# Six-axis collaborative robot arm

**Who and why**
- Small workshops want to sand, assemble and tend machines with people working beside the robot.
- Dealers install it, train the users and repair it on site.

**What it must do**
- Carry 5 kg at the tool face.
- Reach 850 mm from the upright base axis, with the tool pointing down and its face at mounting height.
- Turn each joint at 150°/s or more, by ±140° at the elbow and ±300° elsewhere.
- Return to a point within ±0.05 mm.
- Measure tool forces to 50 N and moments to 10 N m, in all directions.
- Hold its full load if the power fails.

**Limits**
- 25 kg at most with its cable, so that one fitter can lift it.
- 48 V DC from our control box, 250 W in usual work, through one cable.
- No cables outside between base and tool.
- IP54; ISO 10218-1.

**Must fit**
- Pedestal: four M8 bolts on a 132 mm circle, and two opposite 8 mm dowels on a 126 mm circle, midway between bolts.
- Tools: ISO 9409-1-50-4-M6, with an eight-pin male M8 connector in the side, behind the face.

**Service**
- A dealer changes any joint with hand tools, and it goes back in the same position.
- Spare drives in three sizes at most.

**Volume and cost**
- 5,000 arms a year.
- Works cost up to €6,000, without the control box.

**Shop and suppliers**
- We have CNC machining, grinding, assembly, electronics test and calibration.
- Regular suppliers cover sheet metal, welding, plastics, rubber, castings, forgings, extrusions, springs, composites, coatings, circuit boards, motors, bearings and gears.

## Design

**What the shoulder has to hold**

The shoulder sets the size of this arm. I take 425 mm from shoulder to elbow and 392.2 mm to the first wrist axis. The last two wrist lengths are 99.7 and 99.6 mm, which add at most 141 mm. The tool face can therefore stand 958 mm from the shoulder axis, where 5 kg asks for 5 × 9.81 × 0.958 = 47 N m. I estimate 14 kg of arm beyond the shoulder, centred 0.44 m out: another 60 N m. So the joint holds about 107 N m and needs something over that to accelerate.

At the wrists the payload asks for 5 × 9.81 × 0.141 = 7 N m, and the links add one or two.

**Two drives for six joints**

A planetary gear with 3 arcminutes of play would let the tool wander by 0.7 mm at 850 mm, so it can't repeat within 0.05. I choose strain wave gears with built-in crossed roller bearings, which also carry the tilting load. Size 25 gives 108 N m average and 157 peak, and I limit the joint to 150. Size 14 gives 11 and 28 N m.

The elbow needs less than half of the shoulder's holding torque, and a middle size would save mass there. It would also add a third set of castings, shafts and spares. The cost aim decides for two sizes, three of each in an arm, so each gear and motor is bought 15,000 times a year. For the same reason I read joint torque from motor current and put one force sensor at the tool, instead of a torque sensor in every joint.

With the flexspline held, the ratio is 101. The large motor's 2.4 N m makes 242 N m before losses, and the small one's 0.42 makes 42. At 180°/s they turn at 30 × 101 = 3,030 rpm; both are wound for 3,100 at 48 V.

**Arms side by side**

A fork at the shoulder would need a second bearing and would block a full turn. I set the upper arm beside the base axis instead. A large housing is a tee, 116 mm across, with its port coupling 73 mm and its output coupling 65 mm from the crossing of its barrels. The offset is thus 138 mm. A quarter bend at the elbow brings the forearm back to 7 mm from the base axis, and wrist 2 returns to 133.3 mm.

That puts wrist 2 nearly in line with the upper arm, so the elbow can't fold flat. At 160° the wrist 1 axis is still 392.2 × sin 20° = 134 mm from the upper tube's axis. I stop there, in the controller.

**Inside a joint**

From output to cap come flange, gear, front wall, motor, rear plate, brake, encoders and drive board. The rear motor bearing is fixed and takes the gear's thrust. The front one floats on a wave washer. The rear plate has 0.04 mm of radial room, so the running gear can centre its cam before the plate is screwed down.

The output encoder has 18 bits. One step at 850 mm is 850 × 2π / 262,144 = 0.02 mm.

A friction brake strong enough for the motor would need a large coil. I use a pin that rises between the four arms of a star on the motor shaft. Its solenoid is held by 48 V pulses that average 12 V across 115 ohm, or 1.3 W. The star is gripped between two dry facings, so a catch at speed slips instead of breaking the gear: 130 N × 2 × 0.35 × 16.6 mm = 1.5 N m, or 152 N m at the joint. A shim sets each clutch.

**Four wires through every joint**

Drives in the control box would send eighteen motor leads through the base joint, whose own motor turns with its housing, besides the encoder wires. With a board in each joint, only 48 V, ground and a bus pair go on. They run loose through a tube of 14 mm bore in large joints and 6 mm in wrists. It lies inside the motor shaft but is fixed to the joint's output, so it never turns at motor speed. Coils and loops share the turn with the straight run. The 250 W average is 5.2 A, which goes on AWG18 as far as the elbow. A second processor on each board can cut the motor and the brake.

**Couplings that a dealer can open**

Axial screws at the large couplings would need a wider flange outside, or a way to reach them from inside the arm. I use sixteen face teeth and a split clamp with two M4 screws. At 4 kN a screw and 30° flanks, with friction of 0.15, the clamp presses the flanges with π × 4 / tan 38.5° = 16 kN. At 150 N m the teeth push apart with 150 / 0.0437 / tan 30° = 5.9 kN. Bending by as much again adds 4 × 150 / 0.0874 = 6.9 kN on the pulled side, 12.8 in all. One wider tooth and an index pin allow only one position.

The wrists don't need this. Their 28 N m is 28 / 0.0335 / 10 = 84 N on each of ten radial M3 screws, two of them closer together to fix the angle.

**Pieces and processes**

- Housings are die-cast in A380, then turned and tapped. At 15,000 large and 15,000 wrist housings a year the dies pay.
- The elbow's inside is wider than its mouths. It is gravity cast in A356 over a sand core, which allows T6 treatment for the clamped necks.
- The base is forged in 6061. Its clamp neck is only 2.7 mm thick, as are the tubes', so I use wrought metal; their stress under the clamps' grip is still to be worked out.
- The tubes are turned from extruded 6061. The upper one, 86 mm outside and 78 inside, sees 107,000 / 20,200 = 5 MPa in bending, and 7 at its clamp necks, where the clamps' own grip adds more. Carbon tube would need bonded metal ends and works against the cost aim.
- Clamps, output flanges, sensor body and tool plate are 7075.
- Caps are moulded in ASA; seals are NBR, foam, acetal and PTFE.

**Feeling the tool**

The tool plate hangs on a hub with three spokes, 6 × 5 mm and 11 mm long, each with bending and shear gauges. At 10 N m the most loaded spoke carries about 360 N. Its root then sees 360 × 5.5 / 25 = 79 MPa before counting the fillets, and about 220 at the wrists' peak of 28 N m, where 7075-T6 yields near 500. Fatigue at the fillets under repeated peaks has yet to be calculated.

**Building and changing it**

Each joint is built and tested aside. Its wires are threaded through the open tube on the bench, and their grommet is closed round them. The arm then goes together from the base upward: pass the plug, mate the coupling, close the clamp or the radial screws, stretch on the cover ring. Plugs and caps come last, then calibration. To change a joint, the dealer opens its cap and couplings, and the neighbour in which its wires end, unplugs it at both ends and takes it out with its own wires. The base joint's plug is reached from below, so for that one the arm first comes off its pedestal.

**Check against the brief**

- Payload: not shown, with 107 N m against 108 average at the shoulder. That margin is thinner than my mass estimate is sure, and acceleration comes on top. Before release the links must be weighed and a work cycle's average found; if it passes 108, the links must get lighter or the gear bigger. Lasting work at full stretch is to be tested. A load centred ahead of the face must be lighter or held nearer.
- Reach: met, √((√(817.2² − 62.9²) + 99.7)² + 133.3²) = 924 mm against 850, with the tool down at mounting height.
- Speed: met by the motors, 180°/s at 3,030 rpm. Several joints at full load and speed are to be tested against the supply.
- Travel: met for each joint by itself, ±160° at the elbow and ±360° elsewhere. With the wrist folded back and the tool turned inward, its face would lie 126.3 − 99.6 = 27 mm from the forearm's axis, inside the tube, so the controller must bar that pose, and those that swing the elbow into the pedestal or, with the elbow folded, the wrist into the upper arm. Wire life is to be tested: a full turn over the tool wires' 255 mm is about 1,400° a metre.
- Repeatability: to be tested.
- Force sensing: to be tested. The O-ring round the tool plate bypasses the spokes with a little force.
- Holding without power: met by torque, 152 N m at the shoulder and 130 at the lowest friction before shimming, against 107; the wrists have at least 20 against 9. The pin may catch only after 90 / 101 = 0.9°, or 15 mm at the tool from the shoulder alone, and the clutch may then slip. The total sag is to be tested.
- Mass: met, 20.7 kg, and under 1 kg more for its 6 m cable.
- Supply: 48 V and one cable met; the 250 W average is to be tested.
- No outside cables: met.
- IP54 and ISO 10218-1: to be tested. Contact forces on people beside the arm, and the performance level of its safety functions, must be calculated first. Foam and ring lips run on greased wear rings, which will need watching.
- Pedestal and tool interfaces: met, with four 8.5 mm holes on 132 mm and two 8 mm dowel seats on 126; four M6 on 50 mm, and the male M8 connector 35 mm behind the face.
- Joint change: hand tools and one possible position met; return accuracy to be tested.
- Spare drives: met, two sizes. Dressed joints still differ in their wires, and wrist 2 has its own casting.
- Works cost: not costed. Suppliers' prices and shop hours must be added up against €6,000 before release.

The clamped cast necks are the structural weak spot. I estimate about 150 MPa in a large housing, where A380 yields near 160, and 195 in the elbow against 210. Both need a load test. But 7% in hand is too little for castings that could drop the arm on someone beside it, so a safe reserve of strength is missed. Before release, the necks of the large housings and the elbow must grow thicker toward the bore and pass that test. More wall behind the vees alone won't do. The elbow has 6.2 mm there, but from the bore's corner just behind the vees to the root of the neck it is only √(2.7² + 2.2²) = 3.5 mm, as at the housings' ribs. Between those ribs it is 2.8 mm. How far the bore must close at the vees too, and whether the ridge and its clamp must grow with it, has to be worked out, with walls that still cast without pores. The model doesn't have these thicker necks yet.

design.py (build123d, millimetres) builds the pieces and their assembly, and ends with product, the parts list, where each made piece names the folder of its shop programs. Part 1 of 3:

FILE: design.py
"""Six-axis collaborative robot arm: 5 kg payload, 850 mm reach."""

import math
from collections import defaultdict
from functools import cache

from build123d import *


# Axes
SHOULDER_HEIGHT = 162.5
UPPER_ARM = 425
FOREARM = 392.2
UPPER_ARM_OFFSET = 138  # these three are measured sideways from axis 1
FOREARM_OFFSET = 7
WRIST_OFFSET = 133.3
WRIST_LENGTH = 99.7
TOOL_LENGTH = 99.6
POSE = {"base": -20, "shoulder": -108, "elbow": -96, "wrist 1": -81, "wrist 2": 121, "wrist 3": 160}
TRAVEL, ELBOW_TRAVEL, SPEED, RATIO = 360, 160, 180, 101

STOCK = 0.5  # on die-cast faces that are machined
LEAD = -0.4  # lead-in chamfer, as a corner of a profile
FIT = 0.02  # off the radius of a spigot
SEAT_FIT = 0.005  # radial play of gear and front bearing, whose seats are bored in one chucking
PLATE_FLOAT = 0.04  # radial room in which the rear plate is aligned; it moves the cam by 0.03, more than these seats can be out of line
PRESS = 0.005  # on the radius of a bearing seat: k5 where it is pressed, g6 where it slides
BOND = 0.025  # glue line of a round seat
PITCH = {2: 0.4, 3: 0.5, 4: 0.7, 5: 0.8, 6: 1, 8: 1.25}
CLEAR = {2: 2.4, 3: 3.4, 4: 4.5, 5: 5.5, 8: 8.5}


class Large:
    """Base, shoulder and elbow joint. The origin is where barrel and port cross; z points to the cap, x out of the port."""

    name, r, blend = "Large", 58, 6
    out, port, ring_w = 65, 73, 13  # to the middle of the two couplings; width of their flat rings
    mouth = -out + 7.4
    rim, slope = 41, 18  # the sloping seat of the cap
    cap_top, cap_crown, cap_tilt, cap_edge, cap_draft, cap_wall = 67.5, 1.5, 5, 8, 3, 2.2
    post_r, posts, high_posts = 50, (45, 135, 225, 315), (45, 315)  # cap screws, and the standoffs under them
    # Size 25 strain wave gear with its crossed roller bearing
    face, seat, gear_r, gear_w, brim_t = -55, -23.5, 55, 21, 3
    spline_r, spline_w, teeth_r, race_r, roller = 42.5, 10, 32, 44, 4
    gear_m, gear_screw, gear_screw_r, gear_screws = 4, 30, 51, range(15, 360, 30)
    out_m, out_screw, out_screw_r, out_screws = 4, 25, 37.5, 12
    brim_ring, spline_ring = 92, 66  # bores of the O-rings that shut its grease in
    cam_m, cam_screw, cam_screw_r, cam_screws, cam_web = 3, 8, 14.5, 4, 3
    # Motor, shaft and bearings
    stator_r, stack, stack_z, winding, stator_rim, gap_r, rotor_r = 42.5, 23, -11, 5.5, 2.2, 31.5, 25.5
    shaft_r, shaft_z, shaft_bore, tail_r = 17.5, -44, 11.5, 15
    bearing_r, bearing_w, bearing_z, seal_r, seal_w = 23.5, 7, -22, 23.5, 7
    preload_t, preload_h, preload_free = 0.6, 2.2, 3.6
    keeper_t, keeper_groove, keeper_b, hub_z = 1.5, 24.1, 2.3, 15
    hub_r, wall, tube_r, tube_bore, tail_w, disc_t = 27, 3.5, 8.5, 7, 4, 5
    plate_z, plate_screws, notch_x, notch_w = 19, (75, 165, 195, 285), 33, 26
    # Brake, encoders and board
    pin_r, pin_angle, star_root, clutch_r = 32, 180, 18, 21
    clutch_t, clutch_free = 0.45, 2.8  # 87 N/mm over 1.5: the star slips at 152 N m of the joint, 130 to 174 over the facings' range of friction
    clip_t, clip_groove, clip_lug, clip_b = 1.5, 14.3, 5, 3.5
    code_r, board_r, board_notch_x, board_notch_w, slot_angle, slot_w = 21, 53, 44, 22, 60, 4.5
    # Plugs, wire loops and motor leads
    plug_x, plug_y, motor_plug_x = 38, 17, 32
    loop_z, hub_loop, port_loop, motor_lead, motor_gauge, motor_amps = 62, 55, 50, 70, 18, 8
    fused_plug, fused_loop = (-13, 34), 48
    coil_r, coil_x = (31, 25), (62, 63)
    rated, peak = 108, 150  # N m at the output


class Small:
    """The three wrist joints, with the same origin and axes."""

    name, r, blend = "Small", 38, 6
    out, port, ring_w = 50, WRIST_LENGTH - 50, 8.5
    mouth = -out + 3.6
    rim, slope = 25, 22
    cap_top, cap_crown, cap_tilt, cap_edge, cap_draft, cap_wall = 56.5, 2.5, 0, 10, 1.2, 1.8
    post_r, posts, high_posts = 31, (60, 180, 300), (60, 180, 300)
    # Size 14 strain wave gear with its crossed roller bearing
    face, seat, gear_r, gear_w, brim_t = -45, -21.5, 35, 16.5, 2.5
    spline_r, spline_w, teeth_r, race_r, roller = 25, 6.5, 18, 26.8, 2.5
    gear_m, gear_screw, gear_screw_r, gear_screws = 3, 25, 32, range(0, 360, 45)
    out_m, out_screw, out_screw_r, out_screws = 3, 16, 22, 8
    brim_ring, spline_ring = 56, 37
    cam_m, cam_screw, cam_screw_r, cam_screws, cam_web = 2, 6, 8, 4, 2.5
    # Motor, shaft and bearings
    stator_r, stack, stack_z, winding, stator_rim, gap_r, rotor_r = 25, 14, -12.5, 4, 1.6, 17.5, 13
    shaft_r, shaft_z, shaft_bore, tail_r = 10, -37.5, 6, 8.5
    bearing_r, bearing_w, bearing_z, seal_r, seal_w = 13.5, 4, -22, 13, 4
    preload_t, preload_h, preload_free = 0.4, 1.4, 2.2
    keeper_t, keeper_groove, keeper_b, hub_z = 1.2, 13.9, 1.75, 5.5
    hub_r, wall, tube_r, tube_bore, tail_w, disc_t = 16.2, 2.8, 4, 3, 3.5, 3
    plate_z, plate_screws, notch_x, notch_w = 7, (45, 135, 225, 315), 18.5, 18
    # Brake, encoders and board
    pin_r, pin_angle, star_root, clutch_r = 21, 110, 12, 12
    clutch_t, clutch_free = 0.22, 2.3  # 32 N/mm over 1: the star slips at 23 N m of the joint, 20 to 27 over the facings' range of friction
    clip_t, clip_groove, clip_lug, clip_b = 1, 8.1, 3.8, 2.3
    code_r, board_r, board_notch_x, board_notch_w, slot_angle, slot_w = 13, 34.8, 27.5, 15, 76, 3.5
    # Plugs, wire loops and motor leads
    plug_x, plug_y, motor_plug_x = 22, 14.5, 19
    loop_z, hub_loop, port_loop, motor_lead, motor_gauge, motor_amps = 46, 38, 40, 62, 22, 1.5
    coil_r, coil_x = (21, 16), (42, 43)
    rated, peak = 11, 28


LONG_PORT = WRIST_OFFSET - FOREARM_OFFSET - Small.out  # wrist 2
MOUTH_EDGE = 0.5
PORT_STEP = 0.3  # a port is this much slimmer than its barrel

# Static seals of the gears: cord, and width and depth of its groove
BRIM_CORD, BRIM_GROOVE_W, BRIM_GROOVE_H = 1.5, 2.1, 1.15
SPLINE_CORD, SPLINE_GROOVE_W, SPLINE_GROOVE_H = 1, 1.5, 0.75

# Caps
CAP_LIP, CAP_BEAD, CAP_BEAD_H, CAP_BLEND, RIM_STEP = 1.5, 1.6, 4.1, 2, 0.2
LABEL_H, LABEL_TOP, LABEL_ARC = 0.4, 34, 76  # the raised panel on the low side of a wrist cap
GASKET_T, GASKET_GAP, GASKET_W = 3, 2.2, 3  # squeezed by three tenths
CAP_FLOOR, CAP_RECESS, RECESS_EDGE, CAP_WASHER_D, CAP_WASHER_T = 2, 7.4, 0.8, 6, 0.5
RECESS_WALL, RECESS_ROOT = 1.5, 0.75  # a screw notch's wall, and the radius in which it meets the floor
ARM_SEAT = 8  # under a boss, for an arm of the wire plate

# Heights over the rear plate's seat, the same in both joint sizes
PLATE_T, PLATE_H, PLATE_LIP, PLATE_SCREW = 3.5, 8, 1.5, 10
STAR_Z, STAR_T, WASHER_T, FACING_T, TAIL_FLAT = 13.1, 1.5, 0.8, 0.8, 1
CLUTCH_H, CLUTCH_BITE = 1.3, 0.08  # the wave spring as it is fitted
SHIM_T = 1.2  # each joint's slip torque is measured, and set by a shim of 1 to 1.4
CLUTCH_Z = STAR_Z - FACING_T - WASHER_T - CLUTCH_H
CLIP_Z = STAR_Z + STAR_T + FACING_T + WASHER_T
LONG_POST, SHORT_POST, BOARD_T, WIRE_PLATE_T = 15, 6, 1.6, 2
CODE_T, READ_GAP, READER, READER_T = 3.2, 0.5, 5, 1
CODE_LIP, CODE_HUB, SET_SCREW, SET_SCREW_ANGLE, TUBE_FLAT = 0.8, 0.8, 4, 205, 0.3
BOARD_Z = PLATE_H + LONG_POST
MOTOR_CODE_Z = BOARD_Z - READER_T - READ_GAP - CODE_T
SHAFT_END_Z = MOTOR_CODE_Z + CODE_T - CODE_LIP
OUTPUT_CODE_Z = BOARD_Z + BOARD_T + READER_T + READ_GAP
WIRE_PLATE_Z = BOARD_Z + BOARD_T + SHORT_POST
CAP_SEAT_Z = WIRE_PLATE_Z + WIRE_PLATE_T + SHORT_POST
PILOT_WALL, BOARD_HOLE, STUD = 2.5, 3.2, 6
GROMMET_HOLE, WIDE_GROMMET, NARROW_GROMMET, CLIP_W, CLIP_BRIDGE = 6, 3, 2.2, 4, 3
GROMMET_SLOT, GROMMET_SLIT, TUBE_SEAL_W, TUBE_STOP = 4, 0.1, 3, 1
SLEEVE_D, SLEEVE_BORE, SLEEVE_L = 5, 4, 4  # a grommet's tail
BASE_LOOP_Z, TOOL_COIL_R, TOOL_COIL_X, TOOL_COIL_Z = 26, (17, 15), -8, (-58, -58)  # slack of the wires
SLOTS, POLES, AIR_GAP, ROLLERS = 18, 20, 0.6, 36

# Pin brake, drawn released
STROKE, PIN_D, PIN_L, PIN_BORE, PIN_BORE_L, PIN_TIP, PIN_TOP = 2.5, 5.9, 9.5, 4, 6, 2, 4
BUSH_BORE, BUSH_D, BUSH_L, BUSH_BOSS, BUSH_VENT = 6, 10, 10, 15, 2  # DIN 179 A
BUSH_SEAT = 9.98  # an undersize reamer, so that the n6 bush stays tight in warm aluminium
PIN_Z = STAR_Z - 0.8  # the pin's shoulder and the mouth of its bush
BUSH_Z = PIN_Z - BUSH_L
SPRING_D, SPRING_WIRE, SPRING_COILS, SPRING_FREE, SPRING_L = 3.6, 0.25, 10, 13, BUSH_L - PIN_L + PIN_BORE_L  # 0.36 N engaged, 0.6 N released
STAR_ARMS, ARM_ROOT, ARM_TIP, ARM_FILLET, ARM_CLEAR = 4, 5.5, 2, 4, 0.5
SOLENOID_D, SOLENOID_H, SOLENOID_LEG, SOLENOID_LEG_R, SOLENOID_OHMS = 11, 15, 1, 4, 115
PLUNGER_Z, PLUNGER_L, PLUNGER_HOLE = 4, 7, 3

# Clamped couplings; radii are counted in from the flat ring's outside, lengths from the parting plane
ELBOW_R = 49  # the smaller coupling between elbow and forearm
CLAMP_IN, RIDGE_IN, WAIST_IN, NECK_IN, BORE_IN, CLAMP_SCREW_IN = 1.3, 10.5, 12.1, 13.8, 16.5, 6
LAND, RIDGE_L, COUPLING_L, FLANK = 0.1, 3, 6.6, 30
NECK_ROOT, THROAT_START, ELBOW_THROAT = 1, 2.7, 3.5  # radius in every neck; behind the vees the cast ones are backed, the elbow's by more wall
PORT_RIBS, PORT_RIB_W, PORT_RIB_H = 32, 4, 6  # and a large housing's by ribs
TEETH, TOOTH_H, HOLLOW_H = 16, 1.7, 2.2
INDEX_TOOTH, INDEX_HOLLOW = 1, 2  # so much wider than the others: this tooth stands 0.25 clear on each flank, and the fifteen like ones bear
INDEX_IN, INDEX_D, INDEX_L, INDEX_PROUD, INDEX_HOLE = 14.5, 2, 6, 3.2, 2.3  # out of its hole, this pin parts the flanges too far for the clamp
CLAMP_W, CLAMP_GAP, CLAMP_SEAT, CLAMP_M, CLAMP_SCREW = 11.1, 2.5, 6.5, 4, 16
CLAMP_POCKET, CLAMP_RELIEF = 8, 6  # takes the head of ISO 4762 M4, and stays clear of the clamp's grooves
CLAMP_GRIP = CLAMP_SCREW - CLAMP_SEAT - CLAMP_GAP / 2
FOAM_T, FOAM_W, FOAM_LAP, FOAM_SCARF = 1.5, 4, 5, 45  # squeezed by three tenths; degrees by which a seal's end laps the clamp's gap, and is slanted
WEAR_T, WEAR_R, WEAR_BARB, WEAR_FLANGE = 2, 55.6, 0.5, Large.mouth + Large.out - COUPLING_L
LARGE_RING_BORE, FOREARM_RING_BORE, SMALL_RING_BORE = 110.6, 92.6, 71.8  # the flat rings are moulded 2.5 to 3% under their seats
RING_LIP, RING_LIP_T = 0.3, 0.6

# Screwed couplings of the wrists
SPIGOT_R, RIM_R, SLIDE_T, SLIDE_ARC, SPIGOT_BORE = 33.5, 36.5, 0.5, 359.5, 27.5
SPIGOT_L, RIM_END, MOUTH_LIP, SLIDE_W = 5, 3.2, 1.2, 8.8  # the first two from the middle of the flat ring
WRIST_SCREWS, WRIST_SCREW, WRIST_SCREW_Z, WRIST_SINK, WRIST_COUNTERSINK = 10, 8, 0.4, 0.1, 6.3
WRIST_PAIR = 24  # degrees between the two closer screws, which clock the coupling

# Base
FOOT_R, FOOT_H, BASE_WAIST_Z, BASE_BORE = 75.5, 18, 84, 53
BOLT_R, POCKET_Z, POCKET_R, POCKET_ANGLE = 66, 22, 8.5, 55
DOWEL_R, DOWEL_D, DOWEL_DEPTH, DOWEL_SLOT = 63, 8, 10, 10
GLAND_Z, GLAND_X, GLAND_SPOT, GLAND_M = 34, 67, 24, 16
BASE_ROOF, EARTH_R, LUG_T, LOCK_WASHER_T = 70, 47, 0.8, 0.5
CLEAT_BORE, CLEAT_T, CLEAT_W, CLEAT_ARM = 3.2, 1, 8, 8
PLUG_R, PLUG_SEAT, PLUG_H, PLUG_WALL, PLUG_SQUEEZE = 54.5, 8, 7, 3, 0.5
BASE_H = SHOULDER_HEIGHT - Large.out

# Tubes and elbow
UPPER_TUBE_R, FOREARM_R, FLARE_RIM, FLARE_L = 43, 37.5, 4, 13
UPPER_TUBE_BORE = 39
ELBOW_RISE = UPPER_ARM_OFFSET - FOREARM_OFFSET - Large.out
ELBOW_REACH = 66
ELBOW_WALL, ELBOW_WEB = 4, 9  # shell and end walls
ELBOW_RIM, ELBOW_RIM_EDGE = 1.5, 1  # backs the seals' seat at the joint, where the inside of the bend runs under it
UPPER_TUBE_L = UPPER_ARM - 2 * Large.port
FOREARM_L = FOREARM - ELBOW_REACH - Small.port

# Tool flange; its face is ISO 9409-1-50-4-M6
TOOL_R, TOOL_SPIGOT_R, TOOL_SPIGOT_H, TOOL_RECESS_R, TOOL_RECESS_H = 37.5, 31.5, 6.5, 15.75, 6
TOOL_HOLE_R, TOOL_THREAD, TOOL_SINK, TOOL_DOWEL, TOOL_DOWEL_SINK, INSERT_D, INSERT_Z = 25, 8, 9.5, 6, 6.8, 8, 0.8
SOCKET_Z, SOCKET_X, SOCKET_FLAT, SOCKET_NOSE = 35 - TOOL_LENGTH, 36.3, 14, 6.5
SOCKET_HOLE, SOCKET_SPOT, SOCKET_NUT, SOCKET_FLANGE = 8.1, 11, 2, 4.5
# Force sensor
SENSOR_BORE, WEB_Z, WEB_T, SENSOR_HUB, SENSOR_RIM, SPOKE_W, SPOKES = 32.5, -80, 5, 13, 24, 6, (60, 180, 300)
SENSOR_GAP, SENSOR_PILOT, SENSOR_SCREW_R, SENSOR_SCREWS, SENSOR_SCREW, GAUGE_T = 0.3, 5, 9, 6, 12, 0.5
TOOL_POST_R, TOOL_BOARD_R, TOOL_BOARD_FLAT, TOOL_BOARD_HOLE, O_RING_Z = 27.5, 31.5, 22, 12, -89
GAUGE_R, GAUGE_L, GAUGE_PADS_R, GAUGE_PITCH = (SENSOR_HUB + SENSOR_RIM) / 2, SENSOR_RIM - SENSOR_HUB, 19, 1.4
SENSOR_DOWEL, SENSOR_DOWEL_L, SENSOR_DOWEL_R, SENSOR_DOWELS = 3, 10, 10, (0, 120)
TOOL_PLUG_X, TOOL_PLUG_Y, SOCKET_PLUG_X, TIE_Y, TIE_HOLE, TIE_SPAN = -12, 19, 13, -8, 3, 6
PEG_HOLE, PEG_SPAN, PEG_AHEAD = 1.7, 7.5, 2.5  # for the angled Nano-Fit header
TIE_HOLES = [(TOOL_PLUG_X + side * TIE_SPAN / 2, TIE_Y) for side in (-1, 1)]
TOOL_BOARD_Z = WEB_Z + WEB_T + SHORT_POST


def tan(angle):
    return math.tan(math.radians(angle))


def polar(r, angle, z=0):
    return r * math.cos(math.radians(angle)), r * math.sin(math.radians(angle)), z


def spaced(count, start=0):
    return [start + 360 * k / count for k in range(count)]


def section(points):
    """Half section through (r, z) points. A third number rounds that corner, or chamfers it if it is negative."""
    with BuildSketch(Plane.XZ) as half:
        Polygon(*[p[:2] for p in points], align=None)
        for r, z, size in (p for p in points if len(p) == 3):
            corner = half.vertices().sort_by_distance((r, z, 0))[0]
            fillet(corner, size) if size > 0 else chamfer(corner, -size)
    return half.sketch


def ring(inner, outer, z0, z1, edge=None):
    """Half section of a plain ring."""
    corners = [(inner, z0), (outer, z0), (outer, z1), (inner, z1)]
    return section([(*p, edge) if edge and p[0] else p for p in corners])


def holes(d, r, angles, z0, z1):
    """Cuts holes along z on a circle of radius r."""
    with Locations(*[polar(r, a, (z0 + z1) / 2) for a in angles]):
        Cylinder(d / 2, abs(z1 - z0), mode=Mode.SUBTRACT)


def tap_depth(m, engaged):
    return engaged + 2 * PITCH[m]


def drill_depth(m, engaged):
    return engaged + 4 * PITCH[m]


def radial(r, angle, z):
    """A place on a barrel whose own z points outward."""
    return Rot(0, 0, angle) * Pos(r, 0, z) * Rot(0, 90, 0)


ALONG_X = Rot(0, 90, 0)
FLIP = Rot(180, 0, 0)
UP = (Align.CENTER, Align.CENTER, Align.MIN)
DOWN = (Align.CENTER, Align.CENTER, Align.MAX)


# ---------------------------------------------------------------- couplings


def ridge(r, z, way, toothed=False):
    """Outside of a clamped flange, from its end to its shoulder. Its parting plane is at z, and the piece lies toward way."""
    foot = RIDGE_L + (NECK_IN - RIDGE_IN) * tan(FLANK)
    rows = [(WAIST_IN, LAND), (RIDGE_IN, RIDGE_L - 0.5), (RIDGE_IN, RIDGE_L), (NECK_IN, foot, NECK_ROOT), (NECK_IN, COUPLING_L, NECK_ROOT)]
    return [(r - inward, z + way * along, *root) for inward, along, *root in [(WAIST_IN, -TOOTH_H)] * toothed + rows]


@cache
def vees(r, wider=INDEX_HOLLOW):
    """Sixteen radial vees that point up from the parting plane; the first is wider. They centre the coupling without a pilot"""
    half = (HOLLOW_H + LAND) / tan(FLANK)
    with BuildPart() as star:
        for angle in spaced(TEETH):
            flat = 0 if angle else wider / 2
            top = [(flat, HOLLOW_H), (-flat, HOLLOW_H)] if flat else [(0, HOLLOW_H)]
            with BuildSketch(Plane.YZ.rotated((0, 0, angle)).offset(r - BORE_IN - 2)):
                Polygon((-half - flat, -LAND), (half + flat, -LAND), *top, align=None)
            extrude(amount=BORE_IN - RIDGE_IN + 3)
    return star.part


@cache
def tooth_gaps(r):
    """What is milled from between the face teeth; their tips stand clear of the hollows, so that only the flanks bear."""
    with BuildPart() as gaps:
        revolve(ring(r - BORE_IN - 1, r - WAIST_IN + 1, -LAND, TOOTH_H + 0.2), Axis.Z)
        add(vees(r, INDEX_TOOTH), mode=Mode.SUBTRACT)
    return gaps.part


def index_place(r, z=0):
    """The index pin lies between two teeth, across from the wide one."""
    return Pos(polar(r - INDEX_IN, 180 + 180 / TEETH, z))


def index_seat(r, seat):
    with Locations(seat * index_place(r, INDEX_PROUD)):
        Cylinder(INDEX_D / 2, INDEX_L, align=DOWN, mode=Mode.SUBTRACT)


def index_hole(r, seat):
    with Locations(seat * index_place(r)):
        Cylinder(INDEX_HOLE / 2, INDEX_PROUD + 0.3, align=UP, mode=Mode.SUBTRACT)


def wrist_screw_places(z, way, start=0):
    """Heads of the radial screws of a wrist coupling at z, whose rim belongs to the piece toward way; all are countersunk"""
    angles = [WRIST_PAIR / 2, *spaced(WRIST_SCREWS, 180 / WRIST_SCREWS)[1:-1], -WRIST_PAIR / 2]
    return [radial(RIM_R - WRIST_SINK, start + a, z + way * WRIST_SCREW_Z) for a in angles]


def sunk_holes(places):
    top = WRIST_COUNTERSINK / 2 + 1
    with BuildPart(mode=Mode.PRIVATE) as hole:  # takes the head of ISO 14581 M3
        revolve(section([(0, -4), (CLEAR[3] / 2, -4), (CLEAR[3] / 2, 1 + CLEAR[3] / 2 - top), (top, 1), (top, 3), (0, 3)]), Axis.Z)
    with Locations(*places):
        add(hole.part, mode=Mode.SUBTRACT)


def spigot_holes(places):
    with Locations(*places):
        Cylinder(1.5, RIM_R - SPIGOT_BORE + 0.5, align=DOWN, mode=Mode.SUBTRACT)


def clamp_profile(r):
    """Outside and inside of a clamp ring. The bulge between its two flanks gives the screws room."""
    half, lip, floor = CLAMP_W / 2, r - NECK_IN + 0.8, r - RIDGE_IN + 0.4
    flank = lambda radius: RIDGE_L + (r - RIDGE_IN - radius) * tan(FLANK)
    upper = [(r - WAIST_IN + 0.7, 0.4), (floor, 1.6), (floor, flank(floor)), (lip, flank(lip)), (lip, half)]
    return [(r - CLAMP_IN, -half, LEAD), (r - CLAMP_IN, half, LEAD)], [(a, -z) for a, z in upper[::-1]] + upper


def clamp_half(r, tapped):
    outside, inside = clamp_profile(r)
    with BuildPart() as clamp:
        revolve(section(outside + inside[::-1]), Axis.Z, 180)
        split(bisect_by=Plane.XZ.offset(-CLAMP_GAP / 2), keep=Keep.BOTTOM)
        with Locations(*clamp_screw_places(r)), Locations((0, 0, -CLAMP_SEAT)):
            Cylinder((CLAMP_M if tapped else CLEAR[CLAMP_M]) / 2, CLAMP_GAP / 2 + drill_depth(CLAMP_M, CLAMP_GRIP), align=UP, mode=Mode.SUBTRACT)
        if not tapped:
            with Locations(*clamp_screw_places(r)):
                Cylinder(CLAMP_POCKET / 2, r, align=UP, mode=Mode.SUBTRACT)
            with BuildSketch(Plane.XZ.offset(-CLAMP_SEAT)):  # takes off the feather edge where the counterbore runs out
                with PolarLocations(r, 2):
                    SlotCenterToCenter(2 * CLAMP_SCREW_IN, CLAMP_RELIEF)
            extrude(amount=-r, mode=Mode.SUBTRACT)
    return clamp.part


def clamp_screw_places(r):
    return [Pos(side * (r - CLAMP_SCREW_IN), CLAMP_SEAT, 0) * Rot(-90, 0, 0) for side in (1, -1)]


def make_large_clamp_half():
    return clamp_half(Large.r, False)


def make_large_tapped_clamp_half():
    return clamp_half(Large.r, True)


def make_forearm_clamp_half():
    return clamp_half(ELBOW_R, False)


def make_forearm_tapped_clamp_half():
    return clamp_half(ELBOW_R, True)


def clamp_seal(r):
    """Two of them are scarfed to a ring on each side of a clamp, and reach out to the flat ring."""
    middle, slant = r - CLAMP_IN - FOAM_W / 2, FOAM_W * tan(FOAM_SCARF)
    ends = [(-middle - FOAM_W, -slant), (FOAM_W - middle, slant), (middle - FOAM_W, -slant), (middle + FOAM_W, slant)]
    with BuildPart() as seal:
        with BuildSketch():
            Circle(r - CLAMP_IN)
            Circle(r - CLAMP_IN - FOAM_W, mode=Mode.SUBTRACT)
            Polygon(*ends, (r, r), (-r, r), align=None, mode=Mode.INTERSECT)
        extrude(amount=FOAM_T)
    return seal.part


def make_large_clamp_seal():
    return clamp_seal(Large.r)


def make_forearm_clamp_seal():
    return clamp_seal(ELBOW_R)


def flat_ring(bore, outer, s):
    """A clamp's has a lip at each edge, which presses on the shoulder or wear ring beside it.
    Stretched on, it stands about 1 proud; it is drawn as it is moulded"""
    inner, half = bore / 2, s.ring_w / 2
    edge = [(inner + 2 * RING_LIP_T, half), (inner + RING_LIP_T, half + RING_LIP), (inner, half + RING_LIP)] if s is Large else [(inner, half)]
    with BuildPart() as band:
        revolve(section([(outer, -half, 0.5), (outer, half, 0.5), *edge, *[(r, -z) for r, z in edge[::-1]]]), Axis.Z)
    return band.part


def make_large_flat_ring():
    return flat_ring(LARGE_RING_BORE, Large.r, Large)


def make_forearm_flat_ring():
    return flat_ring(FOREARM_RING_BORE, ELBOW_R, Large)


def make_small_flat_ring():
    return flat_ring(SMALL_RING_BORE, Small.r, Small)


def make_slide_ring():
    """A PTFE strip over the screw heads and the running gap; the flat ring presses it on the lip of the next housing."""
    with BuildPart() as strip:
        revolve(ring(RIM_R, RIM_R + SLIDE_T, Small.ring_w / 2 - SLIDE_W, Small.ring_w / 2), Axis.Z, SLIDE_ARC)
    return strip.part


def make_wear_ring():
    """Snaps into a large housing's mouth over the gear screws. Its flange covers the mouth: the clamp's foam and the flat ring's lip run on it, greased."""
    with BuildPart() as wear:
        inner, barb = Large.r - RIDGE_IN + 0.5, WEAR_R + WEAR_BARB - 0.1
        track = [(inner, -WEAR_FLANGE), (Large.r, -WEAR_FLANGE), (Large.r, 0)]
        revolve(section([*track, (WEAR_R, 0), (WEAR_R, WEAR_T / 2), (barb, WEAR_T / 2), (barb, WEAR_T, -0.5), (WEAR_R - 1.2, WEAR_T),
                         (WEAR_R - 1.4, 0.5, 0.5), (inner, 0.5)]), Axis.Z)
    return wear.part


# ---------------------------------------------------------------- housings and caps


def rim_plane(s, lift=0):
    return Plane((0, 0, s.rim + lift), x_dir=(1, 0, tan(s.slope)), z_dir=(-tan(s.slope), 0, 1))


def rim_stretch(s):
    return math.hypot(1, tan(s.slope))


def port_ends(s, port):
    """Where a port's shoulder and its end lie along x."""
    return (port - COUPLING_L, port - LAND) if s is Large else (port - s.ring_w / 2, port + RIM_END)


@cache
def housing_skin(s, port):
    """The tee as it is cast, before any core: barrel and port with a blended crotch, a sloping rim and the port's nose."""
    shoulder, end = (x + STOCK for x in port_ends(s, port))
    nose = (s.r - RIDGE_IN if s is Large else RIM_R) + STOCK
    with BuildPart() as rim:
        Cylinder(s.r - RIM_STEP, 2 * s.r, align=UP, rotation=(0, 0, 180))
        split(bisect_by=rim_plane(s), keep=Keep.BOTTOM)
    with BuildPart() as skin:
        Cylinder(s.r, 4 * s.r, rotation=(0, 0, 180))
        with BuildSketch(Plane.YZ):
            Circle(s.r - PORT_STEP)
        extrude(amount=port + s.r)
        fillet(skin.edges().filter_by(GeomType.BSPLINE), s.blend)
        split(bisect_by=Plane.XY.offset(s.mouth - STOCK), keep=Keep.TOP)
        split(bisect_by=Plane.YZ.offset(shoulder), keep=Keep.BOTTOM)
        split(bisect_by=rim_plane(s, -CAP_LIP - 0.3), keep=Keep.BOTTOM)
        add(rim.part)
        with Locations(Pos(shoulder, 0, 0) * ALONG_X):
            Cone(nose + 0.2, nose, end - shoulder, align=UP)
    return skin.part


def preload_z(s):
    """The floor under the front bearing, which floats on its wave washer."""
    return s.bearing_z - s.preload_h


def seal_z(s):
    """The shaft seal's outer face; a lip of 2 parts it from the wave washer."""
    return preload_z(s) - 2 - s.seal_w


def race_t(s):
    """Thickness of a motor bearing's rings."""
    return (s.bearing_r - s.shaft_r) / 3


@cache
def gear_core(s):
    """What the slide at the output end forms, with the groove of the O-ring under the flexspline's brim"""
    bore, seal, lip, wall = s.gear_r - STOCK, s.seal_r - STOCK, s.bearing_r - race_t(s) - 2 * STOCK, s.seat + STOCK
    inner, outer = ((s.brim_ring + BRIM_CORD + side * BRIM_GROOVE_W) / 2 for side in (-1, 1))
    groove = [(outer + 0.1, s.seat - STOCK), (outer - 0.05, s.seat + BRIM_GROOVE_H, 0.3), (inner + 0.05, s.seat + BRIM_GROOVE_H, 0.3), (inner - 0.1, s.seat - STOCK)]
    with BuildPart() as core:
        revolve(section([(0, s.mouth - 2), (bore, s.mouth - 2), (bore - 0.6, s.seat - STOCK), *groove, (s.race_r, s.seat - STOCK), (s.race_r - 1, wall),
                         (s.hub_r + 0.3, wall, 1), (s.hub_r, seal_z(s)), (seal, seal_z(s)), (seal - 0.3, preload_z(s) - 2 - STOCK),
                         (lip, preload_z(s) - 2 - STOCK), (lip - 0.2, preload_z(s) + STOCK), (0, preload_z(s) + STOCK)]), Axis.Z)
    return core.part


@cache
def motor_core(s):
    """What the slide at the cap end forms: front hub, motor sleeve, and a rib behind each gear screw"""
    floor, hub, top, bore = s.seat + STOCK + s.wall, s.stack_z - 4.5, s.plate_z + STOCK, s.r - PILOT_WALL
    seat, sleeve = s.bearing_r - STOCK, s.stator_r - STOCK
    with BuildPart() as core:
        revolve(section([(0, preload_z(s) + STOCK), (seat - 0.3, preload_z(s) + STOCK), (seat, hub), (s.hub_r, hub), (s.hub_r + 1, floor),
                         (s.stator_r - s.stator_rim + 0.7, floor, 1), (sleeve, top), (sleeve + s.wall, top), (sleeve + s.wall + 0.6, floor, 1),
                         (bore - STOCK - 0.7, floor, 1), (bore - STOCK, s.plate_z + 5), (bore + 0.2, s.plate_z + 6),
                         (bore + 0.7, s.cap_top), (0, s.cap_top)]), Axis.Z)
        for angle in s.gear_screws:
            with BuildSketch(Plane.XY.offset(floor - 1).rotated((0, 0, angle))):
                with Locations((s.stator_r, 0)):
                    Rectangle(s.r - s.stator_r, s.gear_m + 4.5, align=(Align.MIN, Align.CENTER))
            extrude(amount=(top if angle in s.plate_screws else s.seat + 15) - floor + 1, taper=1.5, mode=Mode.SUBTRACT)
    return core.part


@cache
def port_core(s, port):
    """What the slide in the port forms, with the window through which the wires pass"""
    shoulder, end = (x + STOCK for x in port_ends(s, port))
    deep = s.r / 2
    with BuildPart() as core:
        if s is Large:
            bore, nose, wall = s.r - BORE_IN, s.r - RIDGE_IN + STOCK + 0.4, s.r - PORT_STEP - 2.4
            start = port - THROAT_START
            revolve(ALONG_X * section([(0, deep), (bore - 0.7, deep), (bore, end + 1), (0, end + 1)]), Axis.X)
            with BuildSketch(Plane.YZ.offset(deep)):
                with PolarLocations(bore, PORT_RIBS):
                    Rectangle(2 * PORT_RIB_H, PORT_RIB_W)
            extrude(amount=start - deep, taper=0.6, mode=Mode.SUBTRACT)
            revolve(ALONG_X * section([(0, start - bore * tan(FLANK)), (bore - 0.5, start), (0, start)]), Axis.X)
            revolve(ALONG_X * section([(nose + 0.5, deep + 1.5), (wall - 0.5, deep + 1.5), (wall, shoulder + 1), (nose, shoulder + 1)]), Axis.X)
        else:
            bore = SPIGOT_R - STOCK
            revolve(ALONG_X * section([(0, deep + 3), (bore - (end - deep) * tan(1), deep + 3), (bore, end + 1), (0, end + 1)]), Axis.X)
        Cylinder(s.r, 4 * s.r, rotation=(0, 0, 180), mode=Mode.SUBTRACT)
        with BuildSketch(Plane.YZ.offset(s.r - 7.5)):
            with Locations((0, 9)):
                RectangleRounded(s.notch_w, 28, 5)
        extrude(amount=9, taper=-3)
    return core.part


def housing_bores(s):
    """The turned insides of a housing, each from its mouth inward: at the output end, and at the cap end."""
    lip, bore, slide = s.bearing_r - race_t(s), s.r - PILOT_WALL, s.bearing_r + SEAT_FIT
    mouth = [(WEAR_R, s.mouth, LEAD), (WEAR_R, s.mouth + WEAR_T), (s.gear_r, s.mouth + WEAR_T)] if s is Large else [(s.gear_r, s.mouth, LEAD)]
    gear = mouth + [(s.gear_r, s.seat), (s.race_r - 2, s.seat)]
    seal = [(s.seal_r + 1, seal_z(s) - 0.6), (s.seal_r, seal_z(s) + 0.4), (s.seal_r, preload_z(s) - 2), (lip - 2, preload_z(s) - 2)]
    stator = [(bore, s.plate_z + 7), (bore, s.plate_z), (s.stator_r + BOND, s.plate_z, LEAD), (s.stator_r + BOND, s.stack_z), (s.stator_r - 3, s.stack_z)]
    bearing = [(slide + 1, s.stack_z - 3.9), (slide, s.stack_z - 4.9), (slide, preload_z(s)), (lip, preload_z(s)), (lip, preload_z(s) - 3)]
    return gear, seal, stator, bearing


def port_profile(s, port):
    """The turned outside of a port, from its end to its shoulder."""
    shoulder, end = port_ends(s, port)
    return ridge(s.r, port, -1) if s is Large else [(RIM_R, end), (RIM_R, shoulder)]


def mouth_lip():
    """The turned step at a wrist's mouth, on which the slide ring runs, and the chamfer beside the flat ring."""
    z = Small.mouth + MOUTH_LIP
    return [(RIM_R - FIT, Small.mouth), (RIM_R - FIT, z), (Small.r - MOUTH_EDGE, z), (Small.r + 1, z + MOUTH_EDGE + 1)]


def housing(s, port):
    shoulder, end = port_ends(s, port)
    with BuildPart() as body:
        add(housing_skin(s, port))
        for core in (gear_core(s), motor_core(s), port_core(s, port)):
            add(core, mode=Mode.SUBTRACT)
        split(bisect_by=Plane.XY.offset(s.mouth), keep=Keep.TOP)
        for bore in housing_bores(s):
            (r, z), out = bore[0][:2], math.copysign(1, bore[0][1] - bore[-1][1])
            entry = [(r + 1, z + out), (r + 1, z)] if len(bore[0]) == 3 else [(r, z + out)]
            revolve(section([(bore[-1][0] - 1.5, z + out), *entry, *bore, (bore[-1][0] - 1.5, bore[-1][1])]), Axis.Z, mode=Mode.SUBTRACT)
        revolve(ALONG_X * section([(0, end + 2), (0, end), *port_profile(s, port), (s.r + 5, shoulder), (s.r + 5, end + 2)]), Axis.X, mode=Mode.SUBTRACT)
        if s is Large:
            add(port_seat(port) * vees(s.r), mode=Mode.SUBTRACT)
            index_hole(s.r, port_seat(port))
            revolve(ring(s.gear_r, WEAR_R + WEAR_BARB, s.mouth + WEAR_T / 2, s.mouth + WEAR_T), Axis.Z, mode=Mode.SUBTRACT)
        else:
            floor = port - SPIGOT_L
            revolve(ALONG_X * section([(0, floor), (SPIGOT_R, floor), (SPIGOT_R, end + LEAD), (SPIGOT_R - LEAD, end), (0, end)]), Axis.X, mode=Mode.SUBTRACT)
            revolve(section([*mouth_lip(), (s.r + 1, s.mouth)]), Axis.Z, mode=Mode.SUBTRACT)
            sunk_holes([ALONG_X * place for place in wrist_screw_places(port, -1)])
        holes(s.gear_m, s.gear_screw_r, s.gear_screws, s.seat, s.seat + drill_depth(s.gear_m, s.gear_screw - s.gear_w))
        holes(3, s.post_r, s.plate_screws, s.plate_z, s.plate_z - drill_depth(3, PLATE_SCREW - PLATE_T))
    return body.part


def port_seat(port):
    """The parting plane of a port, with z pointing into the housing."""
    return Pos(port, 0, 0) * ALONG_X * FLIP


def make_large_housing():
    return housing(Large, Large.port)


def make_small_housing():
    return housing(Small, Small.port)


def make_long_small_housing():
    return housing(Small, LONG_PORT)


def cap_foot(s):
    return s.rim - (s.r + 3) * tan(s.slope) - 3


def cap_dome(s, inset):
    """The drafted, domed body of a cap; with inset, the room inside it."""
    low = cap_foot(s)
    r, high = s.r - inset, s.cap_top + 10 - low
    lean = Pos(0, 0, s.cap_top) * Rot(0, -s.cap_tilt, 0)
    with BuildSketch(Plane.XZ) as above:
        with BuildLine():
            crown = Bezier((0, -inset), (s.r / 2, -inset), (s.r + 3, -inset - s.cap_crown))
            Polyline(crown @ 1, (s.r + 3, 25), (0, 25), crown @ 0)
        make_face()
    with BuildPart() as dome:
        with Locations((0, 0, low)):
            Cone(r, r - high * tan(s.cap_draft), high, align=UP)
        revolve(lean * above.sketch, lean.z_axis, mode=Mode.SUBTRACT)
        fillet(dome.faces().filter_by(GeomType.CONE).edges().sort_by(Axis.Z)[-1], s.cap_edge - inset)
    return dome.part


def cap_seat(s, angle):
    return s.plate_z + CAP_SEAT_Z - (0 if angle in s.high_posts else SHORT_POST)


def cap_recess(s, grow):
    """The notches in which the cap screws sit; grown, the bosses behind them."""
    with BuildPart() as notch:
        for angle in s.posts:
            z = cap_seat(s, angle) + (0 if grow else CAP_FLOOR)
            with BuildSketch(Plane.XY.offset(z).rotated((0, 0, angle))):
                with Locations((s.post_r + 6, 0)):
                    SlotCenterToCenter(12, CAP_RECESS + 2 * grow)
            extrude(amount=s.cap_top + 5 - z, taper=-4)
            fillet(notch.faces(Select.LAST).sort_by(Axis.Z)[0].edges(), RECESS_ROOT + grow)
    return notch.part


def label_panel(s):
    low = cap_foot(s)
    r = s.r - (LABEL_TOP - low) * tan(s.cap_draft)
    return section([(s.r - 1, low), (s.r + LABEL_H, low), (r + LABEL_H, LABEL_TOP), (r - 1, LABEL_TOP + 1)])


@cache
def cap_skin(s):
    dome, recess = cap_dome(s, 0), cap_recess(s, 0)
    with BuildPart() as skin:
        r = s.r + CAP_BEAD + s.rim * tan(1)
        Cone(r, r - 2 * s.r * tan(1), 2 * s.r, align=UP)
        split(bisect_by=rim_plane(s, CAP_BEAD_H), keep=Keep.BOTTOM)
        fillet(skin.faces().sort_by(Axis.Z)[-1].edges(), CAP_BEAD)
        add(dome)
        fillet(skin.edges(Select.NEW), CAP_BLEND)
        if s is Small:
            revolve(Rot(0, 0, 180 - LABEL_ARC / 2) * label_panel(s), Axis.Z, LABEL_ARC)
        split(bisect_by=rim_plane(s, -CAP_LIP), keep=Keep.TOP)
        add(recess, mode=Mode.SUBTRACT)
        if s is Small:
            fillet([edge for edge in skin.edges() if recess.distance_to(edge @ 0.5) + dome.shell().distance_to(edge @ 0.5) < 0.002], RECESS_EDGE)
    return skin.part


@cache
def cap_room(s):
    with BuildPart() as rebate:
        for lift, play in ((-CAP_LIP - 1, 0.15), (GASKET_GAP, 0.05)):
            with BuildSketch(rim_plane(s, lift)):
                Ellipse((s.r + play) * rim_stretch(s), s.r + play)
        loft()
    with BuildPart() as room:
        add(cap_dome(s, s.cap_wall))
        add(cap_recess(s, RECESS_WALL), mode=Mode.SUBTRACT)
        fillet(room.edges(Select.NEW), s.cap_wall / 2)
        for angle in (a for a in s.posts if a not in s.high_posts):  # these bosses lie on the wire plate, whose arms need room in the blend
            with Locations(polar(s.post_r, angle, cap_seat(s, angle))):
                Cone(ARM_SEAT / 2 + 0.05, ARM_SEAT / 2, WIRE_PLATE_T, align=DOWN)
        add(rebate.part)
    return room.part


def cap(s):
    with BuildPart() as lid:
        add(cap_skin(s))
        add(cap_room(s), mode=Mode.SUBTRACT)
        holes(CLEAR[3], s.post_r, s.posts, s.plate_z + WIRE_PLATE_Z, s.cap_top)
    return lid.part


def make_large_cap():
    return cap(Large)


def make_small_cap():
    return cap(Small)


def cap_gasket(s):
    """Lies flat on the sloping rim, and so is an ellipse."""
    stretch = rim_stretch(s)
    with BuildPart() as gasket:
        with BuildSketch():
            Ellipse((s.r - 0.4) * stretch, s.r + 0.05)
            Ellipse((s.r - GASKET_W) * stretch, s.r - GASKET_W, mode=Mode.SUBTRACT)
        extrude(amount=GASKET_T)
    return gasket.part


def make_large_cap_gasket():
    return cap_gasket(Large)


def make_small_cap_gasket():
    return cap_gasket(Small)


# ---------------------------------------------------------------- base, tubes and elbow


def base_profile():
    r, bore = Large.r, Large.r - BORE_IN
    outside = [(FOOT_R, 0, LEAD), (FOOT_R, FOOT_H, 30), (r, BASE_WAIST_Z, 40), (r, BASE_H - COUPLING_L, LEAD), *ridge(r, BASE_H, -1)[::-1]]
    return outside, [(PLUG_R, 0, -1), (PLUG_R, PLUG_SEAT), (BASE_BORE, PLUG_SEAT), (BASE_BORE, BASE_ROOF), (bore, BASE_ROOF, LEAD), (bore, BASE_H - LAND)]


def bolt_pocket():
    """Outline of a vee-shaped bolt pocket that opens toward +x."""
    tip, reach = BOLT_R - POCKET_R / math.sin(math.radians(POCKET_ANGLE)), 30
    with BuildSketch() as vee:
        Polygon((tip, 0), (tip + reach, -reach * tan(POCKET_ANGLE)), (tip + reach, reach * tan(POCKET_ANGLE)), align=None)
        fillet(vee.vertices().sort_by(Axis.X)[0], POCKET_R)
    return vee.sketch


BASE_SEAT = Pos(0, 0, BASE_H) * FLIP


def make_base():
    outside, inside = base_profile()
    with BuildPart() as base:
        revolve(section(outside + inside[::-1]), Axis.Z)
        add(BASE_SEAT * vees(Large.r), mode=Mode.SUBTRACT)
        index_hole(Large.r, BASE_SEAT)
        for angle in spaced(4, 45):
            extrude(Pos(0, 0, POCKET_Z) * Rot(0, 0, angle) * bolt_pocket(), BASE_WAIST_Z - POCKET_Z + 10, mode=Mode.SUBTRACT)
        holes(CLEAR[8], BOLT_R, spaced(4, 45), 0, POCKET_Z)
        holes(DOWEL_D, DOWEL_R, [90], 0, DOWEL_DEPTH)
        with BuildSketch():
            with Locations((0, -DOWEL_R)):
                SlotOverall(DOWEL_SLOT, DOWEL_D, rotation=90)
        extrude(amount=DOWEL_DEPTH, mode=Mode.SUBTRACT)
        holes(4, EARTH_R, [90, 270], BASE_ROOF, BASE_ROOF + drill_depth(4, 8))  # earth lug and cable cleat
        with Locations(radial(GLAND_X, 0, GLAND_Z)):
            Cylinder(GLAND_SPOT / 2, 20, align=UP, mode=Mode.SUBTRACT)
            Cylinder(GLAND_M / 2, 20, align=DOWN, mode=Mode.SUBTRACT)  # M16 x 1.5 for the cable gland
    return base.part


def make_base_plug():
    """Closes the base from below; it is pulled out by its stub."""
    r, stub, floor = PLUG_R + PLUG_SQUEEZE, 3, PLUG_H - PLUG_WALL
    with BuildPart() as plug:
        revolve(section([(0, 0), (stub, 0), (stub + 0.2, floor, 1), (r - PLUG_WALL - 0.2, floor, 1), (r - PLUG_WALL, 0), (r, 0), (r, PLUG_H, -1), (0, PLUG_H)]), Axis.Z)
    return plug.part


def flare(r, tube_r, z, way):
    """A tube's toothed end: flange, rim, and the cone down to the tube."""
    rim = COUPLING_L + FLARE_RIM
    return [*ridge(r, z, way, True), (r, z + way * COUPLING_L, LEAD), (r, z + way * rim, 3), (tube_r, z + way * (rim + FLARE_L), 8)]


def upper_tube_profile():
    r, bore, far = Large.r, Large.r - BORE_IN, UPPER_TUBE_L
    near = [(bore, -TOOTH_H), (bore, 14), (UPPER_TUBE_BORE, 20)]
    return flare(r, UPPER_TUBE_R, 0, 1) + flare(r, UPPER_TUBE_R, far, -1)[::-1], near + [(a, far - z) for a, z in near[::-1]]


UPPER_TUBE_ENDS = (FLIP, Pos(0, 0, UPPER_TUBE_L))


def make_upper_tube():
    outside, inside = upper_tube_profile()
    with BuildPart() as tube:
        revolve(section(outside + inside[::-1]), Axis.Z)
        for end in UPPER_TUBE_ENDS:
            add(end * tooth_gaps(Large.r), mode=Mode.SUBTRACT)
            index_seat(Large.r, end)
    return tube.part


def forearm_tube_profile():
    shoulder, end, bore = FOREARM_L + Small.ring_w / 2 - SLIDE_W, FOREARM_L + SPIGOT_L - 0.2, ELBOW_R - BORE_IN
    spigot = [(RIM_R, shoulder), (RIM_R, FOREARM_L - RIM_END), (SPIGOT_R - FIT, FOREARM_L - RIM_END), (SPIGOT_R - FIT, end, LEAD)]
    outside = flare(ELBOW_R, FOREARM_R, 0, 1) + [(FOREARM_R, shoulder, LEAD)] + spigot
    return outside, [(bore, -TOOTH_H), (bore, shoulder - 8), (SPIGOT_BORE, shoulder - 3), (SPIGOT_BORE, end, LEAD)]


def make_forearm_tube():
    outside, inside = forearm_tube_profile()
    with BuildPart() as tube:
        revolve(section(outside + inside[::-1]), Axis.Z)
        add(FLIP * tooth_gaps(ELBOW_R), mode=Mode.SUBTRACT)
        index_seat(ELBOW_R, FLIP)
        spigot_holes(wrist_screw_places(FOREARM_L, 1, 180))
    return tube.part

@cache
def elbow_bend(wall):
    """A quarter bend from the elbow joint's ring down to the forearm's; with wall, the room inside it."""
    x, shoulder, steps = ELBOW_REACH - COUPLING_L, ELBOW_RISE - COUPLING_L, 8
    z = shoulder - ELBOW_RIM
    with BuildPart() as bend:
        for k in range(steps + 1):
            t = k / steps
            cos, sin, _ = polar(1, 90 * t)
            with BuildSketch(Plane((x - x * cos, 0, z - z * sin), x_dir=(cos, 0, sin), z_dir=(sin, 0, -cos))):
                Circle(Large.r + (ELBOW_R - Large.r) * t * (2 - t) - wall)
        loft()
        if wall:
            split(bisect_by=Plane.XY.offset(shoulder - ELBOW_WEB), keep=Keep.BOTTOM)
            split(bisect_by=Plane.YZ.offset(x - ELBOW_WEB), keep=Keep.BOTTOM)
        else:
            extrude(bend.faces().sort_by(Axis.Z)[-1], ELBOW_RIM)
            fillet(bend.edges().filter_by_position(Axis.Z, z - 0.1, z + 0.1), ELBOW_RIM_EDGE)
    return bend.part


ELBOW_ENDS = ((Large.r, Pos(0, 0, ELBOW_RISE) * FLIP), (ELBOW_R, Pos(ELBOW_REACH, 0, 0) * ALONG_X * FLIP))


def elbow_throat(r, z=0, way=1):
    """The bore narrows behind the vees, to thicken the neck."""
    bore, narrow = r - BORE_IN, r - BORE_IN - ELBOW_THROAT
    rows = (bore, LAND), (bore, THROAT_START), (narrow, THROAT_START + ELBOW_THROAT * tan(FLANK)), (narrow, COUPLING_L + ELBOW_WEB + 1)
    return [(a, z + way * along) for a, along in rows]


def make_elbow():
    """Cast in A356 and heat-treated to T6, for the clamps' pull on its necks."""
    with BuildPart() as elbow:
        add(elbow_bend(0))
        for r, end in ELBOW_ENDS:
            shoulder = [(r - RIDGE_IN, COUPLING_L), (r - RIDGE_IN, COUPLING_L + 1)]
            revolve(end * section([(0, LAND), *ridge(r, 0, 1), *shoulder, (0, COUPLING_L + 1)]), end.z_axis)
        add(elbow_bend(ELBOW_WALL), mode=Mode.SUBTRACT)
        for r, end in ELBOW_ENDS:
            bore = elbow_throat(r)
            revolve(end * section([(0, LAND), *bore, (0, bore[-1][1])]), end.z_axis, mode=Mode.SUBTRACT)
            add(end * vees(r), mode=Mode.SUBTRACT)
            index_hole(r, end)
    return elbow.part


# ---------------------------------------------------------------- tool flange


def sensor_body_profile():
    front, shoulder, end = TOOL_SPIGOT_H - TOOL_LENGTH, -Small.out - Small.ring_w / 2, -Small.out + RIM_END
    nose, floor = TOOL_SPIGOT_R + SENSOR_GAP, -Small.out - SPIGOT_L  # the tool plate stands free of the nose, so that the spokes take its whole load
    outside = [(TOOL_R, front, -2.5), (TOOL_R, shoulder), (RIM_R, shoulder), (RIM_R, end)]
    inside = [(nose, front, LEAD), (nose, WEB_Z), (SENSOR_PILOT, WEB_Z, LEAD), (SENSOR_PILOT, WEB_Z + WEB_T), (SENSOR_BORE, WEB_Z + WEB_T),
              (SENSOR_BORE, floor), (SPIGOT_R, floor), (SPIGOT_R, end, LEAD)]
    return outside, inside


def sensor_windows():
    """Three windows in the web leave the spokes that carry the strain gauges."""
    with BuildSketch() as windows:
        Circle(SENSOR_RIM)
        Circle(SENSOR_HUB, mode=Mode.SUBTRACT)
        for angle in SPOKES:
            Rectangle(SENSOR_BORE, SPOKE_W, rotation=angle, align=(Align.MIN, Align.CENTER), mode=Mode.SUBTRACT)
        fillet([v for v in windows.vertices() if abs(v.Y) > 1], 4.5)
    return windows.sketch


def make_sensor_body():
    outside, inside = sensor_body_profile()
    with BuildPart() as body:
        revolve(section(outside + inside[::-1]), Axis.Z)
        extrude(Pos(0, 0, WEB_Z) * sensor_windows(), WEB_T, mode=Mode.SUBTRACT)
        holes(CLEAR[3], SENSOR_SCREW_R, spaced(SENSOR_SCREWS, 30), WEB_Z, WEB_Z + WEB_T)
        holes(3, TOOL_POST_R, SPOKES, WEB_Z, WEB_Z + WEB_T)
        holes(SENSOR_DOWEL, SENSOR_DOWEL_R, SENSOR_DOWELS, WEB_Z, WEB_Z + WEB_T)
        sunk_holes(wrist_screw_places(-Small.out, -1))
        with Locations(radial(SOCKET_X - SOCKET_NUT, 0, SOCKET_Z)):
            Box(SOCKET_FLAT, TOOL_R, 5, align=UP, mode=Mode.SUBTRACT)
            Cylinder(SOCKET_HOLE / 2, 4, align=DOWN, mode=Mode.SUBTRACT)
        with BuildSketch(Plane.XY.offset(SOCKET_Z - SOCKET_SPOT / 2)):  # a flat for the socket's flange
            with Locations((SENSOR_BORE - 4, 0)):
                SlotCenterToCenter(SOCKET_SPOT, 8, rotation=90)
        extrude(amount=2 * SOCKET_SPOT, mode=Mode.SUBTRACT)
    return body.part


def tool_plate_profile():
    face, back, r = -TOOL_LENGTH, WEB_Z - 5, TOOL_SPIGOT_R
    groove = [(r, O_RING_Z - 1), (r - 0.9, O_RING_Z - 1), (r - 0.9, O_RING_Z + 1), (r, O_RING_Z + 1)]
    outside = [(r, face, -1), *groove, (r, back, LEAD), (SENSOR_HUB, back), (SENSOR_HUB, WEB_Z), (SENSOR_PILOT - FIT, WEB_Z), (SENSOR_PILOT - FIT, WEB_Z + 3, LEAD)]
    return outside, [(TOOL_RECESS_R, face, -0.8), (TOOL_RECESS_R, face + TOOL_RECESS_H), (0, face + TOOL_RECESS_H), (0, WEB_Z + 3)]


def make_tool_plate():
    outside, inside = tool_plate_profile()
    with BuildPart() as plate:
        revolve(section(outside + inside[::-1]), Axis.Z)
        with Locations(*[Pos(polar(TOOL_HOLE_R, a, -TOOL_LENGTH)) * FLIP for a in spaced(4, 45)]):
            CounterSinkHole(INSERT_D / 2, TOOL_SINK / 2, TOOL_THREAD + 4, 90)
        with Locations(Pos(TOOL_HOLE_R, 0, -TOOL_LENGTH) * FLIP):
            CounterSinkHole(TOOL_DOWEL / 2, TOOL_DOWEL_SINK / 2, TOOL_SPIGOT_H, 90)
        holes(3, SENSOR_SCREW_R, spaced(SENSOR_SCREWS, 30), WEB_Z, WEB_Z - drill_depth(3, SENSOR_SCREW - WEB_T))
        holes(SENSOR_DOWEL, SENSOR_DOWEL_R, SENSOR_DOWELS, WEB_Z, WEB_Z - SENSOR_DOWEL_L / 2 - 0.5)
    return plate.part


def make_thread_insert():
    return plain_ring(3, INSERT_D / 2, TOOL_THREAD, -0.3)


def make_tool_socket():
    """Male M8 receptacle, IEC 61076-2-104: eight pins and a key in a threaded shroud. It goes in from behind, and seals at its flange."""
    flange, shroud = SENSOR_BORE - SOCKET_X, 2.85
    back = flange - SOCKET_FLANGE
    with BuildPart() as socket:
        revolve(section([(0, back), (5, back), (5, flange), (4, flange), (4, SOCKET_NOSE, LEAD), (shroud, SOCKET_NOSE, -0.3), (shroud, 0), (0, 0)]), Axis.Z)
        with Locations((0, 0), *[polar(1.7, a) for a in spaced(8)[1:]]):
            Cylinder(0.3, 4, align=UP)
        with Locations((shroud, 0)):
            Box(1.4, 1, SOCKET_NOSE - 1, align=UP)
    return socket.part


def make_socket_nut():
    with BuildPart() as nut:
        revolve(ring(4, SOCKET_SPOT / 2 - 0.2, -SOCKET_NUT, 0), Axis.Z)
        Box(SOCKET_SPOT, 1.2, 0.6, align=DOWN, mode=Mode.SUBTRACT)
    return nut.part


def make_socket_cap():
    roof = SOCKET_NOSE + 0.5
    with BuildPart() as lid:
        revolve(section([(4, 0), (5, 0), (5, roof + 0.8, 2.5), (0, roof + 0.8), (0, roof), (4, roof, -0.5)]), Axis.Z)
    return lid.part


def make_cable_gland():
    with BuildPart() as gland:
        revolve(section([(4.1, -6), (GLAND_M / 2, -6, LEAD), (GLAND_M / 2, 16), (8.8, 16), (8.8, 21, 4), (4.1, 21)]), Axis.Z)
        for z, high in ((0, 5), (8, 8)):
            with BuildSketch(Plane.XY.offset(z)):
                RegularPolygon(9, 6, major_radius=False)
                Circle(6, mode=Mode.SUBTRACT)
            extrude(amount=high)
    return gland.part


# ---------------------------------------------------------------- inside a joint: made pieces


def output_flange_profile(s):
    floor, seat = s.face - s.disc_t, s.tube_r + 3 * BOND  # the glue sets with the tube in its bearing, and takes up what they are out of line
    if s is Large:
        end, bore, lip = -s.out - TOOTH_H, s.r - BORE_IN, s.r - NECK_IN
        outside = ridge(s.r, -s.out, 1, True)[:-1]
    else:
        end, bore, lip = -s.out - SPIGOT_L, SPIGOT_BORE, s.spline_r + 2
        outside = [(SPIGOT_R - FIT, end, LEAD), (SPIGOT_R - FIT, s.face, LEAD), (lip, s.face)]
    front = [(bore, end), (bore, floor), (s.tube_bore, floor, 0.8)]
    back = [(s.spline_r + FIT, s.face + 2, LEAD), (s.spline_r + FIT, s.face), (seat, s.face, -0.3), (seat, floor + TUBE_STOP), (s.tube_bore, floor + TUBE_STOP)]
    return outside + [(lip, s.face + 2, LEAD)], front + back[::-1]


OUTPUT_SEAT = Pos(0, 0, -Large.out) * FLIP


def spline_groove(s):
    """Radii of the groove between the gear's teeth and the output screws; the O-ring lies against its outer wall."""
    outer = s.spline_ring / 2 + SPLINE_CORD + 0.05
    return outer - SPLINE_GROOVE_W, outer


def output_flange(s):
    outside, inside = output_flange_profile(s)
    with BuildPart() as flange:
        revolve(section(outside + inside[::-1]), Axis.Z)
        holes(CLEAR[s.out_m], s.out_screw_r, spaced(s.out_screws), s.face - s.disc_t, s.face)
        revolve(ring(*spline_groove(s), s.face - SPLINE_GROOVE_H, s.face), Axis.Z, mode=Mode.SUBTRACT)
        if s is Large:
            add(OUTPUT_SEAT * tooth_gaps(s.r), mode=Mode.SUBTRACT)
            index_seat(s.r, OUTPUT_SEAT)
        else:
            spigot_holes(wrist_screw_places(-s.out, -1))
    return flange.part


def make_large_output_flange():
    return output_flange(Large)


def make_small_output_flange():
    return output_flange(Small)


def rear_bearing_z(s):
    """The fixed bearing: the plate's lip and a snap ring take the gear's thrust either way."""
    return s.plate_z + PLATE_H - PLATE_LIP - s.bearing_w


def shaft_top(s):
    return s.plate_z + SHAFT_END_Z


def clutch_seat_z(s):
    return s.plate_z + CLUTCH_Z - SHIM_T


def motor_shaft_profile(s):
    """The seal's track is slimmer than the bearing seats, so that the front bearing passes without scoring it."""
    seat, shoulder, collar, rotor, tail = s.shaft_r + PRESS, s.shaft_r + race_t(s), s.rotor_r + 1.5, s.rotor_r - BOND, s.tail_r - FIT
    front, low, high, rear = s.bearing_z + s.bearing_w, s.stack_z - 2, s.stack_z + s.stack + 2, rear_bearing_z(s)
    brake, clip, top = clutch_seat_z(s), s.plate_z + CLIP_Z, shaft_top(s)
    track = [(s.shaft_r - FIT, s.shaft_z, LEAD), (s.shaft_r - FIT, s.bearing_z - 1.5), (seat, s.bearing_z - 0.5)]
    groove = [(tail, clip - 0.1), (s.clip_groove, clip - 0.1), (s.clip_groove, clip + s.clip_t), (tail, clip + s.clip_t)]  # DIN 471
    outside = [*track, (seat, front), (shoulder, front), (shoulder, low - 1.5), (collar, low - 1.5), (collar, low), (rotor, low),
               (rotor, high, LEAD), (shoulder, high), (shoulder, rear), (seat, rear), (seat, brake, LEAD), (tail, brake), *groove, (tail, top, LEAD)]
    bore, hole, seal, bearing = s.shaft_bore - PRESS, s.shaft_bore - 0.5, s.shaft_z + TUBE_SEAL_W, top - s.tail_w
    return outside, [(bore, s.shaft_z, -0.3), (bore, seal), (hole, seal), (hole, bearing), (bore, bearing), (bore, top, -0.3)]


def motor_shaft(s):
    outside, inside = motor_shaft_profile(s)
    with BuildPart() as shaft:
        revolve(section(outside + inside[::-1]), Axis.Z)
        holes(s.cam_m, s.cam_screw_r, spaced(s.cam_screws), s.shaft_z, s.shaft_z + drill_depth(s.cam_m, s.cam_screw - s.cam_web))
        with Locations(*[polar(s.tail_r, a, clutch_seat_z(s)) for a in spaced(2)]):  # flats that drive the clutch washers
            Box(2 * TAIL_FLAT, 2 * s.tail_r, SHAFT_END_Z, align=UP, mode=Mode.SUBTRACT)
    return shaft.part


def make_large_motor_shaft():
    return motor_shaft(Large)


def make_small_motor_shaft():
    return motor_shaft(Small)


def plate_notch(s):
    """The way of the motor leads and of the wires from the port."""
    with BuildSketch() as notch:
        with Locations((s.notch_x, 0)):
            RectangleRounded(s.r, s.notch_w, 4, align=(Align.MIN, Align.CENTER))
    return notch.sketch
